**Hand-over after the customer visit: 50 mL media bottle**

A group of testing laboratories wants a small coated screw-cap media bottle for storing, sterilising and carrying liquid samples. Their present bottles drip after pouring, and a dropped one scatters splinters and sample. They would take 20,000 a year.

What they need:
- Holds 50 mL with at least 15 mL of air above it. Marks at 20, 30 and 40 mL, right to 5%.
- The contents are clearly visible, and keep for months without loss or taint.
- Fits tray pockets of 52 mm, under a shelf 105 mm above the tray. Stands on a 10 degree slope. At most 120 g empty.
- Neck and cap threads to GL 32, DIN 168-1, pitch 4 mm, because they own dispensers and adapters for that neck.
- Funnel stems and pipettes up to 16 mm pass the mouth.
- Does not leak upside down when closed by a gloved hand at no more than 2.5 N m. The cap comes off within three turns.
- After pouring, nothing runs down the outside or into the thread.
- Steam at 121 °C for 20 minutes, over and over, with the cap loosened but still on. Freezer at -40 °C. Sudden changes of 100 K.
- Washed mouth down, wiped with ethanol or dilute bleach. Nothing that traps residue.
- If it falls from a bench and breaks, the pieces stay together.

It is a reusable, middle-priced product: they will pay for long service, but not for show.

We have our usual means and suppliers: plastics and rubber moulding, a tool room with turning and milling, glass from tube or from the furnace, printing, wet and powder coating, sheet and wire work, and packing.

The designer's answer:

## What the brief really loads

Weight is small: 100 g of bottle and 50 g of liquid make 1.5 N. The hard cases are steam, thermal shock, a fall, and a seal on a mouth that no forming process makes exactly round or to size.

## Wall material

| Option | For | Against |
|---|---|---|
| PP | Survives falls and steam | Hazy; lets vapour through over months |
| Polycarbonate | Clear, tough | Ages in repeated steam |
| Soda-lime glass | Clear, inert, cheap | Fully restrained skin stress at 100 K: 70,000 × 9e-6 × 100 / 0.78 = 81 MPa |
| Borosilicate 3.3 | Clear, inert | Breaks when dropped |

Borosilicate wins. The same sum gives 64,000 × 3.3e-6 × 100 / 0.8 = 26 MPa. Breakage is left to a coating.

## Wide or tall

Neck and cap take 31 mm of the height. At the 105 mm limit, the body could shrink to about 39 mm, but it would then tip at about 15 degrees. At the 52 mm limit the bore is 46 mm, and 10 mL is only 6 mm of height, so the marks read coarsely.

I take a 46 mm body with 3 mm walls. The 40 mm bore gives 8 mm per 10 mL. Fifty millilitres stands 43.5 mm above the base, below the shoulder, and the brim holds about 71 mL. The standing ring reaches a radius of 18.2 mm and the centre of mass is near 46 mm, so it tips at atan(18.2/46) = 22 degrees.

A 4 mm wall round the same room would add about 10 cm³ of glass, or 22 g, and use up the mass allowance. The shoulder slopes at 45 degrees and keeps the 3 mm wall. The floor is pushed up 0.8 mm so that the bottle stands on a ring; it thins to about 2.6 mm at the edge of the push-up.

## A mouth that varies by 0.3 mm

The bore is 18 ± 0.3 mm as moulded, so a 16 mm stem always passes. A 22 mm bore would leave only 1.4 mm of glass at the groove under the rim; 18 mm leaves 3.4 mm.

Three seals are possible:
- **A soft liner** is one more piece touching the sample, with an edge that traps residue.
- **A straight plug** squeezed 0.11 mm a side is loose on the widest mouth, which is 0.15 mm a side larger.
- **A cone** seats higher or lower to suit.

I choose the cone, as a thin lip moulded under the cap's roof. At 25 degrees a side, a mouth at either limit moves the cap by 0.15/tan 25° = 0.32 mm. The angle is above the friction angle of PP on glass (11 degrees at friction 0.2, 22 at 0.4), so it does not jam. It meets the mouth's R1 inner edge 0.24 mm, or 21 degrees of turn, before the end.

The lip is 3.5 mm long and thickens from 0.4 mm at its tip to 1.6 mm. It is squeezed 0.11 mm on a 9.1 mm radius, a strain of about 1.2%, which is near the most that PP should hold for long. It is also the stop: the roof still clears the pouring ring by 0.8 mm, or 0.48 mm on the widest mouth at the same squeeze.

## Getting the cap off, and letting steam out

The threads overlap by 10.5 mm, so the cap is free after 10.5/4 = 2.6 turns. One turn open lifts the lip's tip 2 mm above the glass. Gas leaves along the thread's play while 6.5 mm of thread still holds the cap.

The cap is 40 mm over 30 rounded ribs. At 1.8 N m each side of the grip carries 1.8/0.040 = 45 N.

## Where the last drop goes

Liquid clings to a rounded glass rim and runs into the thread. A glass lip cannot be moulded sharp, so a separate PP ring carries the drip edge. It is 28.5 mm across and passes 0.47 mm a side inside the smallest cap thread (29.45 mm). Its top falls inward by 0.3 mm and ends 0.4 mm above the glass, so drops return to the mouth.

A continuous snap bead would have to stretch by 0.4/13 = 3% all round. Five lugs, each 12 degrees long, let the skirt bend between them instead. As moulded they reach 0.4 mm under the rim's bead, which is 26 mm across; fitted, they stay sprung out 0.2 mm on a 35 degree catch, which pulls the flange onto the rim. Steam widens the ring by about 1.5e-4 × 100 × 13.25 = 0.2 mm a side, so the lugs just relax and then grip again. About 1.4 mm under the foot lets a fingernail prise it off.

## Holding the fragments

A clear ETFE film, 0.1 mm thick, is to cover the outside from the base to the rim's outer edge. In the model it still stops below the thread, so the top 17 mm of the neck is bare, and a bottle dropped without its cap could scatter splinters from there. From the collar up the glass must be moulded 0.1 mm a side smaller, so that the neck stays within GL 32 over the film and the ring still fits. The film bears steam, ethanol and bleach. ETFE powder would do the same work, but our powder line takes no glass, so a dispersion is sprayed on and fused at 300 °C.

## Pieces and processes

| Piece | Material | Process | What it asks of the shape |
|---|---|---|---|
| Bottle | Borosilicate glass 3.3 | Blown in a mould, annealed, printed, coated | Even walls, round heel and shoulder, coarse thread |
| Pouring ring | PP medical | Injection moulded, gated in the foot under a lug | Ramps on both sides of each lug; undercut of 0.65 mm a side, 4.9% of the bore's radius, stripped while warm |
| Cap | PP medical | Injection moulded on an unscrewing core, gated in the middle of the roof | 0.6 degree draft; a lip that only thins toward its tip |

Forming the bottle from tube loses: a 3 mm tube wall would have to be gathered to 5.65 mm at the thread's root. The cap's thread is 1.35 mm deep, about 9% of its radius, too much to strip off a core. Nothing is bought in finished.

## Order of assembly

1. Blow, anneal and inspect the bottle.
2. Print and fire the white enamel scale on the straight wall.
3. Mask the mouth and the top of the rim (as drawn, the whole neck from the thread up), spray and fuse the film. No plastic may be fitted yet.
4. Press the ring down until all five lugs snap in.
5. Screw on the cap with a torque-limited chuck.

## Check against the brief

| Target | Verdict |
|---|---|
| 52 mm pocket, 105 mm height | Met: 46.3 mm over film and scale; 91.4 mm on the smallest mouth, with film under the base |
| 120 g | Met: about 100 g |
| 50 mL and 15 mL of air | Met: about 21 mL of air |
| Marks within 5% | 19.8, 29.8 and 39.9 mL as drawn; to be tested, as 0.5 mm of floor thickness alone shifts the 20 mL mark by 3% |
| Clear view, months of storage | Glass and film are clear, but the film's haze after fusing is to be checked on samples; storage to be tested |
| 10 degree slope | Tipping met: 22 degrees; sliding on the smooth film to be tested |
| 16 mm stems | Met: 17.7 mm at least |
| GL 32 | Designed to the standard; first samples to be gauged. Flat-lined caps and adapters seat only with the ring off, which is open |
| Off within three turns | Met: 2.6 |
| No leak at 2.5 N m | Not shown: torque estimates reach 4.4 N m. Lip and friction to be settled, then tested |
| No drips | To be tested |
| Steam with the cap loose | Vent path met; repeated cycles to be tested |
| -40 °C, 100 K shock | To be tested |
| Washing, ethanol, bleach, no residue | No liner, but the 0.25 mm gap behind the ring's skirt and the recess round the cap's lip can hold residue, so missed as drawn. The skirt must be cut away between the lugs to let the wash through, and the lugs' hold worked out anew; the wash, recess included, is still to be tested |
| Fragments held | Missed as drawn: the neck is bare from the thread up. The film must be carried up to the rim; then falls with and without the cap, chips from the mouth's bare inner edge, and the film's wear under the cap are to be tested |
| Middle price, 20,000 a year | Not costed; the moulds have to be spread over that number |

Weak spots that stay open:
- **Closing torque is uncertain.** I work with 1.8 N m, but estimates run from about 1 to 4.4 N m with friction and method. If it needs more than 2.5 N m to seal, the lip must be made thinner or its squeeze smaller.
- **The lip relaxes** when it stands closed, and overtightening gives it a permanent set. Cold also takes some of its squeeze. What remains after months, and at -40 °C, has to be worked out before the lip is released.
- **The ring's hold in steam is thin on the smallest bead:** 0.25 mm of reach less 0.2 mm of growth leaves 0.05 mm. Once film covers the bead, any thinner than 0.1 mm takes its shortfall from that. The lugs must reach further, as part of the rework below.
- **A flat-lined GL 32 cap lands on the ring,** 0.7 mm above the glass. The ring must come off first, and the drip edge goes with it. The buyer has to be asked whether that suits his dispensers and adapters.
- **The film makes the wall slippery** and adds no pressure strength. The bottle has no pressure or vacuum rating. If it slides on the 10 degree slope, the standing ring needs a rougher finish.

Open points, not in the model that follows:
- **Residue behind the skirt** holds up the ring's mould, and the bottle's with it. With the skirt cut away, each lug hangs on a tongue about 2.7 mm long and 0.5 mm thick. Its 0.2 mm of spring would then strain the PP by 1.5 × 0.5 × 0.2 / 2.7² = 2%, more than it should hold for long. The tongue's length, thickness and spring have to be worked out together, against the growth in steam. A longer tongue needs a taller bead on the glass: at the same thickness and spring, 1% strain takes about 3.9 mm.
- **Film on the neck**, and the smaller glass under it, have to be drawn before the bottle's mould is cut.

design.py (build123d, millimetres) builds the pieces and their assembly, and ends with product, the parts list, where each made piece names the folder of its shop programs. Its other words: bodies: what moves as one, the first standing still; joins: how the copies of a body hold; joints: a tree, each at 0 in the pose drawn; holds_by: the pair that keeps a setting, or hand, or load; flexible: thin and springy; stops: copies that meet at the end of a range; order: each copy with the way it comes from, and how far; show: about six seconds of the product at work; comes_out: pulls right out; yearly: how many are made in a year; spec: the ratings, loads, sizes and flows of such a product; tolerances: datums, sizes and fits that matter, by piece.

FILE: design.py
"""Coated borosilicate media bottle, 50 mL, with a GL 32 screw cap and a pouring ring."""

from math import cos, degrees, radians, sin, tan

from build123d import *


HEIGHT = 91

# GL 32 round thread, DIN 168-1: one start, right hand
THREAD_D = 32  # the neck is 31.7 and the cap 32.3, and their play vents a loose cap; both are drawn plain at one size
THREAD_ROOT_D = 29.3  # also the collar under the cap
PITCH = 4
THREAD_Z, THREAD_TOP_Z = 69.5, 81  # on the neck; it runs on below the start of the cap's thread
THREAD_RAMP = 1.5

# Bottle
BODY_D = 46
WALL = 3
HEEL_D, HEEL_Z, HEEL_R, HEEL_BLEND_R = 41.5, 7, 3.5, 20
STAND_D = 32
PUSH_UP, PUSH_UP_D = 0.8, 26
FLOOR_R = 4  # inside the heel
SHOULDER_Z, SHOULDER_ANGLE, SHOULDER_R = 50.5, 45, 8
NECK_D, NECK_R = 27, 5
COLLAR_Z, COLLAR_RAMP, COLLAR_R = 65.5, 1.2, 1.2
MOUTH_D, MOUTH_R = 18, 1  # the cap's lip seals on the round inner edge
RIM_D, RIM_H, RIM_R = 26, 2.4, 0.8  # bead that keeps the pouring ring
RIM_TAPER, RIM_TAPER_H, RIM_TOP_R = 0.5, 1.9, 0.6  # leads the ring's lugs over the bead
CATCH_ANGLE = 35  # under the bead, from the axis: it draws the ring down, and lets it be prised off
GROOVE_V, GROOVE_R = 1.2, 1  # depth to the corner, which is rounded out
GLASS_SCATTER = 0.3  # either way on mouth and bead, which stay as moulded
FILM_UM = 100  # ETFE safety film below the thread, fused from a sprayed dispersion in place of powder

# Scale lines at 20, 30 and 40 mL: 8 mm of the 40 mm room hold 10 mL
TICK_Z, TICK_STEP, TICKS = 19.5, 8, 3
TICK_L, TICK_W = 7.5, 0.8
ENAMEL = 0.05  # the lines are printed and fired on the unbroken wall

# Pouring ring as moulded, from its foot
RING_H, RING_WALL, RING_PLAY = 4, 0.5, 0.25  # the skirt stands clear of the bead
FLANGE_D, FLANGE_R, RING_LAND = 23, 0.4, 0.4  # lies flat on the glass rim, and drains onto it
DRIP_D, DRIP_RISE, DRIP_FLARE = 28.5, 0.7, 0.8  # passes inside the crests of the cap's thread
LUGS, LUG_ARC = 5, 12  # the snap bead is broken, so that the skirt bends between lugs and need not stretch
LUG_REACH, LUG_PRELOAD = 0.4, 0.2  # under the bead; the catch holds them sprung out, by as much as steam widens the ring
LUG_LEAD, LUG_LEAD_H = 0.25, 0.4

# Cap, from its lower edge
CAP_D, CAP_H, CAP_EDGE_R = 40, 24, 1.4
RIBS, RIB_R, RIB_H, RIB_ROOT_R = 30, 1.8, 1, 0.5
RIB_FOOT_R = 0.3
BAND_D, BAND_H, BAND_TOP_R, BAND_FOOT_R = 41.5, 4.2, 1.5, 0.5
DRAFT = 0.6
ROOF, ROOF_R = 3, 1
LEAD_IN_D, LEAD_IN_H = 35, 3.5  # below the thread
HEADROOM = 1.5  # over the rim: on the widest mouth the roof still clears the pouring ring
LIP_ANGLE = 25  # a side: the cone does not jam, and seats higher or lower to suit the mouth
LIP_SQUEEZE = 0.1  # square to the cone; the closing torque sets it, whatever the mouth's size
LIP_H, LIP_CONE_H = 3.5, 2.5  # from the roof, and of that the cone
LIP_TIP, LIP_ROOT_R = 0.4, 0.5  # it only thins toward its tip, so it draws straight out of the core

CAP_Z = HEIGHT - CAP_H
RIM_Z = HEIGHT - ROOF - HEADROOM
FLANGE_Z = RING_H - DRIP_RISE
RING_Z = RIM_Z - FLANGE_Z
TURNS = (THREAD_TOP_Z - CAP_Z - LEAD_IN_H) / PITCH
DRAFT_SLOPE = tan(radians(DRAFT))
SHOULDER_SLOPE = tan(radians(SHOULDER_ANGLE))
CATCH_SLOPE = tan(radians(CATCH_ANGLE))
ROOM_D = BODY_D - 2 * WALL
ROOM_Z = SHOULDER_Z - WALL * tan(radians(SHOULDER_ANGLE / 2))
CATCH_Z = RIM_Z - RIM_H
LIP_SLOPE = tan(radians(LIP_ANGLE))
SEAL_R = MOUTH_D / 2 + MOUTH_R * (1 - cos(radians(LIP_ANGLE)))
SEAL_Z = RIM_Z - MOUTH_R * (1 - sin(radians(LIP_ANGLE)))
SEAL_TRAVEL = LIP_SQUEEZE / sin(radians(LIP_ANGLE))  # of the cap, from the lip's first touch to tight

# Half sections are lists of (radius, height) or (radius, height, corner radius). The bottle's, from the base up
BOTTLE_OUTSIDE = [
    (0, PUSH_UP),
    (PUSH_UP_D / 2, PUSH_UP, WALL),
    (STAND_D / 2, 0, WALL),
    (HEEL_D / 2, 0, HEEL_R),
    (BODY_D / 2, HEEL_Z, HEEL_BLEND_R),
    (BODY_D / 2, SHOULDER_Z, SHOULDER_R),
    (NECK_D / 2, SHOULDER_Z + (BODY_D - NECK_D) / 2 / SHOULDER_SLOPE, NECK_R),
    (NECK_D / 2, COLLAR_Z - COLLAR_RAMP, COLLAR_R),
    (THREAD_ROOT_D / 2, COLLAR_Z, COLLAR_R),
    (THREAD_ROOT_D / 2, THREAD_Z - THREAD_RAMP, COLLAR_R),
    (THREAD_D / 2, THREAD_Z),
    (THREAD_D / 2, THREAD_TOP_Z),
    (RIM_D / 2 - GROOVE_V, CATCH_Z - GROOVE_V / CATCH_SLOPE, GROOVE_R),
    (RIM_D / 2, CATCH_Z, RIM_R),
    (RIM_D / 2, RIM_Z - RIM_TAPER_H, RIM_R),
    (RIM_D / 2 - RIM_TAPER, RIM_Z, RIM_TOP_R),
]
BOTTLE_INSIDE = [
    (0, WALL + PUSH_UP),
    (PUSH_UP_D / 4, WALL + PUSH_UP, HEEL_BLEND_R),
    (ROOM_D / 2, WALL, FLOOR_R),
    (ROOM_D / 2, ROOM_Z, SHOULDER_R - WALL),
    (MOUTH_D / 2, ROOM_Z + (ROOM_D - MOUTH_D) / 2 / SHOULDER_SLOPE, NECK_R + WALL),
    (MOUTH_D / 2, RIM_Z, MOUTH_R),
]

# The scale's lines as (lower edge, height, length round the wall): the upright, then the three marks
SCALE = [(TICK_Z - TICK_W / 2, (TICKS - 1) * TICK_STEP + TICK_W, TICK_W),
         *[(TICK_Z + k * TICK_STEP - TICK_W / 2, TICK_W, TICK_L) for k in range(TICKS)]]

# The pouring ring's half section: outside from the foot up, inside from the drip edge down; and one lug's
RING_BORE_R = RIM_D / 2 + RING_PLAY
RING_OUTSIDE = [
    (RING_BORE_R + RING_WALL, 0),
    (RING_BORE_R + RING_WALL + DRAFT_SLOPE * FLANGE_Z, RING_H - RING_LAND - DRIP_FLARE, DRIP_FLARE),
    (DRIP_D / 2, RING_H - RING_LAND),
]
RING_INSIDE = [
    (DRIP_D / 2, RING_H),
    (FLANGE_D / 2, FLANGE_Z + RING_LAND),
    (FLANGE_D / 2, FLANGE_Z),
    (RING_BORE_R - DRAFT_SLOPE * FLANGE_Z, FLANGE_Z, FLANGE_R),
    (RING_BORE_R, 0),
]
LUG_R = RIM_D / 2 - LUG_REACH
LUG_Z = CATCH_Z - (LUG_REACH - LUG_PRELOAD) / CATCH_SLOPE - RING_Z
LUG = [
    (RING_BORE_R, 0),
    (RING_BORE_R, LUG_Z + (RING_BORE_R - LUG_R) / CATCH_SLOPE),
    (LUG_R, LUG_Z),
    (LUG_R, LUG_LEAD_H),
    (LUG_R + LUG_LEAD, 0),
]

# The room in the cap: lead-in, thread and sealing lip
CEILING = CAP_H - ROOF
LIP_TIP_Z = CEILING - LIP_H
LIP_TIP_R = SEAL_R - (SEAL_Z - SEAL_TRAVEL - CAP_Z - LIP_TIP_Z) * LIP_SLOPE
LIP_R = LIP_TIP_R + LIP_CONE_H * LIP_SLOPE
LIP_BORE_R = LIP_TIP_R - LIP_TIP
CAP_INSIDE = [
    (0, 0),
    (LEAD_IN_D / 2, 0),
    (THREAD_D / 2, LEAD_IN_H),
    (THREAD_D / 2, CEILING, ROOF_R),
    (LIP_R + DRAFT_SLOPE * (LIP_H - LIP_CONE_H), CEILING, LIP_ROOT_R),
    (LIP_R, LIP_TIP_Z + LIP_CONE_H),
    (LIP_TIP_R, LIP_TIP_Z),
    (LIP_BORE_R, LIP_TIP_Z),
    (LIP_BORE_R - DRAFT_SLOPE * LIP_H, CEILING, LIP_ROOT_R),
    (0, CEILING),
]


def half_section(corners):
    """A closed outline on the XZ plane, rounded at the corners that give a radius."""
    with BuildSketch() as section:
        Polygon(*[corner[:2] for corner in corners], align=None)
        for r, z, radius in (corner for corner in corners if len(corner) == 3):
            fillet(section.vertices().sort_by_distance((r, z))[0], radius)
    return Plane.XZ * section.sketch


def make_bottle():
    with BuildPart() as bottle:
        revolve(half_section(BOTTLE_OUTSIDE + BOTTLE_INSIDE[::-1]), Axis.Z)
        # Scale, from the front of the wall to the right
        for z, height, length in SCALE:
            with BuildSketch(Plane.YZ):
                with Locations((-BODY_D / 2, z)):
                    Rectangle(ENAMEL, height, align=(Align.MAX, Align.MIN))
            revolve(axis=Axis.Z, revolution_arc=degrees(length / (BODY_D / 2)))
    return bottle.part


def make_pouring_ring():
    with BuildPart() as ring:
        revolve(half_section(RING_OUTSIDE + RING_INSIDE), Axis.Z)
        # Snap lugs
        lug = revolve(half_section(LUG), Axis.Z, LUG_ARC, mode=Mode.PRIVATE)
        with PolarLocations(0, LUGS, start_angle=-LUG_ARC / 2):
            add(lug)
    return ring.part


def make_cap():
    with BuildPart() as cap:
        # Ribbed grip
        with BuildSketch(Plane.XY.offset(BAND_H / 2)) as grip:
            Circle(CAP_D / 2 - RIB_H)
            with PolarLocations(CAP_D / 2 - RIB_R, RIBS):
                Circle(RIB_R)
            fillet(grip.vertices(), RIB_ROOT_R)
        extrude(amount=CAP_H - BAND_H / 2, taper=DRAFT)
        fillet(cap.edges().group_by(Axis.Z)[-1], CAP_EDGE_R)
        # Smooth band
        band_top_r = BAND_D / 2 - BAND_H * DRAFT_SLOPE
        revolve(half_section([(0, 0), (BAND_D / 2, 0, BAND_FOOT_R), (band_top_r, BAND_H, BAND_TOP_R), (0, BAND_H)]), Axis.Z)
        fillet(cap.edges(Select.NEW), RIB_FOOT_R)
        # Room for the neck
        revolve(half_section(CAP_INSIDE), Axis.Z, mode=Mode.SUBTRACT)
    return cap.part


NECK_THREAD = {"male": True, "d": THREAD_D, "pitch": PITCH, "from": [0, 0, THREAD_TOP_Z], "to": [0, 0, THREAD_Z]}
CAP_THREAD = {"male": False, "d": THREAD_D, "pitch": PITCH, "from": [0, 0, LEAD_IN_H], "to": [0, 0, CEILING - ROOF_R]}

if __name__ == "__main__":
    assembly = Compound(children=[
        Location((0, 0, 0)) * make_bottle(),  # Bottle-1
        Location((0, 0, RING_Z)) * make_pouring_ring(),  # Pouring ring-1
        Location((0, 0, CAP_Z)) * make_cap(),  # Cap-1
    ])

# Degrees from tight: the lip leaves the mouth's edge, the thread lets go, and the cap is clear of the mouth
UNSEALED = round(360 * SEAL_TRAVEL / PITCH)
FREE = round(360 * TURNS)
CLEAR = round(360 * CAP_H / PITCH)
ON_CAP = {"joint": "unscrew", "grip": "Cap-1", "at": [CAP_D / 2, 0, HEIGHT - CAP_H / 2], "hold": "Bottle-1", "source": "worked"}
ON_BOTTLE = {"grip": "Bottle-1", "at": [BODY_D / 2, 0, TICK_Z + TICK_STEP], "by": ["weight"], "source": "worked"}
LIP_ON_MOUTH = [["Cap-1", "Bottle-1"]]
CLOSING, OPENING = 1800, 950  # N mm at the full squeeze; it is opened after standing, when the lip has relaxed
CELSIUS = [-40, 121]  # in steam the cap is loose
BLUE = "#2f6fc4 plastic"  # the ring takes the cap's colour

product = {
    "name": "Coated screw cap media bottle, 50 mL",
    "yearly": 20000,
    "pieces": {
        "Bottle": {"folder": "bottle", "material": "borosilicate glass 3.3", "finish": "clear", "threads": [NECK_THREAD]},
        "Pouring ring": {"folder": "pouring_ring", "material": "PP medical", "finish": BLUE, "flexible": True},  # a thin band, sprung over the rim
        "Cap": {"folder": "cap", "material": "PP medical", "finish": BLUE, "threads": [CAP_THREAD]},
    },
    "bodies": {"bottle": ["Bottle-1", "Pouring ring-1"], "cap": ["Cap-1"]},
    # The ring can be prised off with a fingernail to renew it
    "joins": [["Pouring ring-1", "Bottle-1", "snap"]],
    # The thread lets go in the third turn and the cap then lifts straight off; the screw's range runs on for that lift
    "joints": [{"name": "unscrew", "type": "screw", "on": "bottle", "moves": "cap", "at": [0, 0, RIM_Z], "axis": [0, 0, 1],
                "pitch": PITCH, "range": [0, CLEAR], "comes_out": True, "holds_by": ["Cap-1", "Bottle-1"]}],
    # The screw ends on its seal, with the lip wedged in the mouth
    "stops": [{"joint": "unscrew", "at": 0, "between": ["Cap-1", "Bottle-1"]}],
    "order": [
        {"put": ["Bottle-1"]},
        {"put": ["Pouring ring-1"], "from": [0, 0, 1], "travel": 10},
        {"put": ["Cap-1"], "from": [0, 0, 1], "travel": 30},
    ],
    "show": [{"move": {"unscrew": FREE}, "seconds": 2}, {"move": {"unscrew": CLEAR}, "seconds": 1.5}, {"move": {"unscrew": 0}, "seconds": 2.5}],
    "tolerances": {
        "Bottle": {"features": [{"at": [MOUTH_D / 2, 0, THREAD_TOP_Z], "size": [-GLASS_SCATTER, GLASS_SCATTER]},
                                {"at": [RIM_D / 2, 0, RIM_Z - (RIM_TAPER_H + RIM_H) / 2], "size": [-GLASS_SCATTER, GLASS_SCATTER]}]},
    },
    "spec": {
        "size": [BODY_D, BODY_D, HEIGHT],
        "grams": 100,
        "mates": [["Bottle-1", "GL32 neck"], ["Cap-1", "GL32 cap"]],
        "wetted": ["Bottle-1", "Pouring ring-1", "Cap-1"],
        "meets": ["water", "ethanol", "bleach", "autoclave"],
        "range_c": CELSIUS,
        "celsius": CELSIUS,
        "flows": [{"of": "water", "bar": 0, "in": [0, 0, TICK_Z], "out": [0, -LEAD_IN_D / 2 + 1, CAP_Z], "open": {"unscrew": CLEAR}, "shut": {"unscrew": 0}}],
        # Curves: N against mm for lifts, N mm against degrees for turning and pouring
        # The lift is that of the empty bottle
        "acts": [
            {"act": "lift", "mate": "bench", **ON_BOTTLE, "curve": [[0, 0], [1, 1], [100, 1]]},
            {"act": "screw cap open", "from": 0, "to": FREE, **ON_CAP, "by": LIP_ON_MOUTH,
             "curve": [[0, OPENING], [UNSEALED, 5], [FREE, 2]]},
            {"act": "lift cap off", "mate": "GL32 neck", "grip": "Cap-1", "at": ON_CAP["at"], "hold": "Bottle-1", "by": ["weight"], "curve": [[0, 0.11], [12, 0.11]], "source": "worked"},
            {"act": "pour", "mate": "beaker", **ON_BOTTLE, "curve": [[0, 0], [45, 9], [90, 15], [120, 11]]},
            {"act": "screw cap close", "from": FREE, "to": 0, **ON_CAP, "by": LIP_ON_MOUTH,
             "curve": [[FREE, 2], [UNSEALED, 5], [0, CLOSING]]},
            {"act": "loosen cap for steam", "from": 0, "to": 360, **ON_CAP, "by": LIP_ON_MOUTH,
             "curve": [[0, OPENING], [UNSEALED, 5], [360, 2]]},
        ],
    },
}
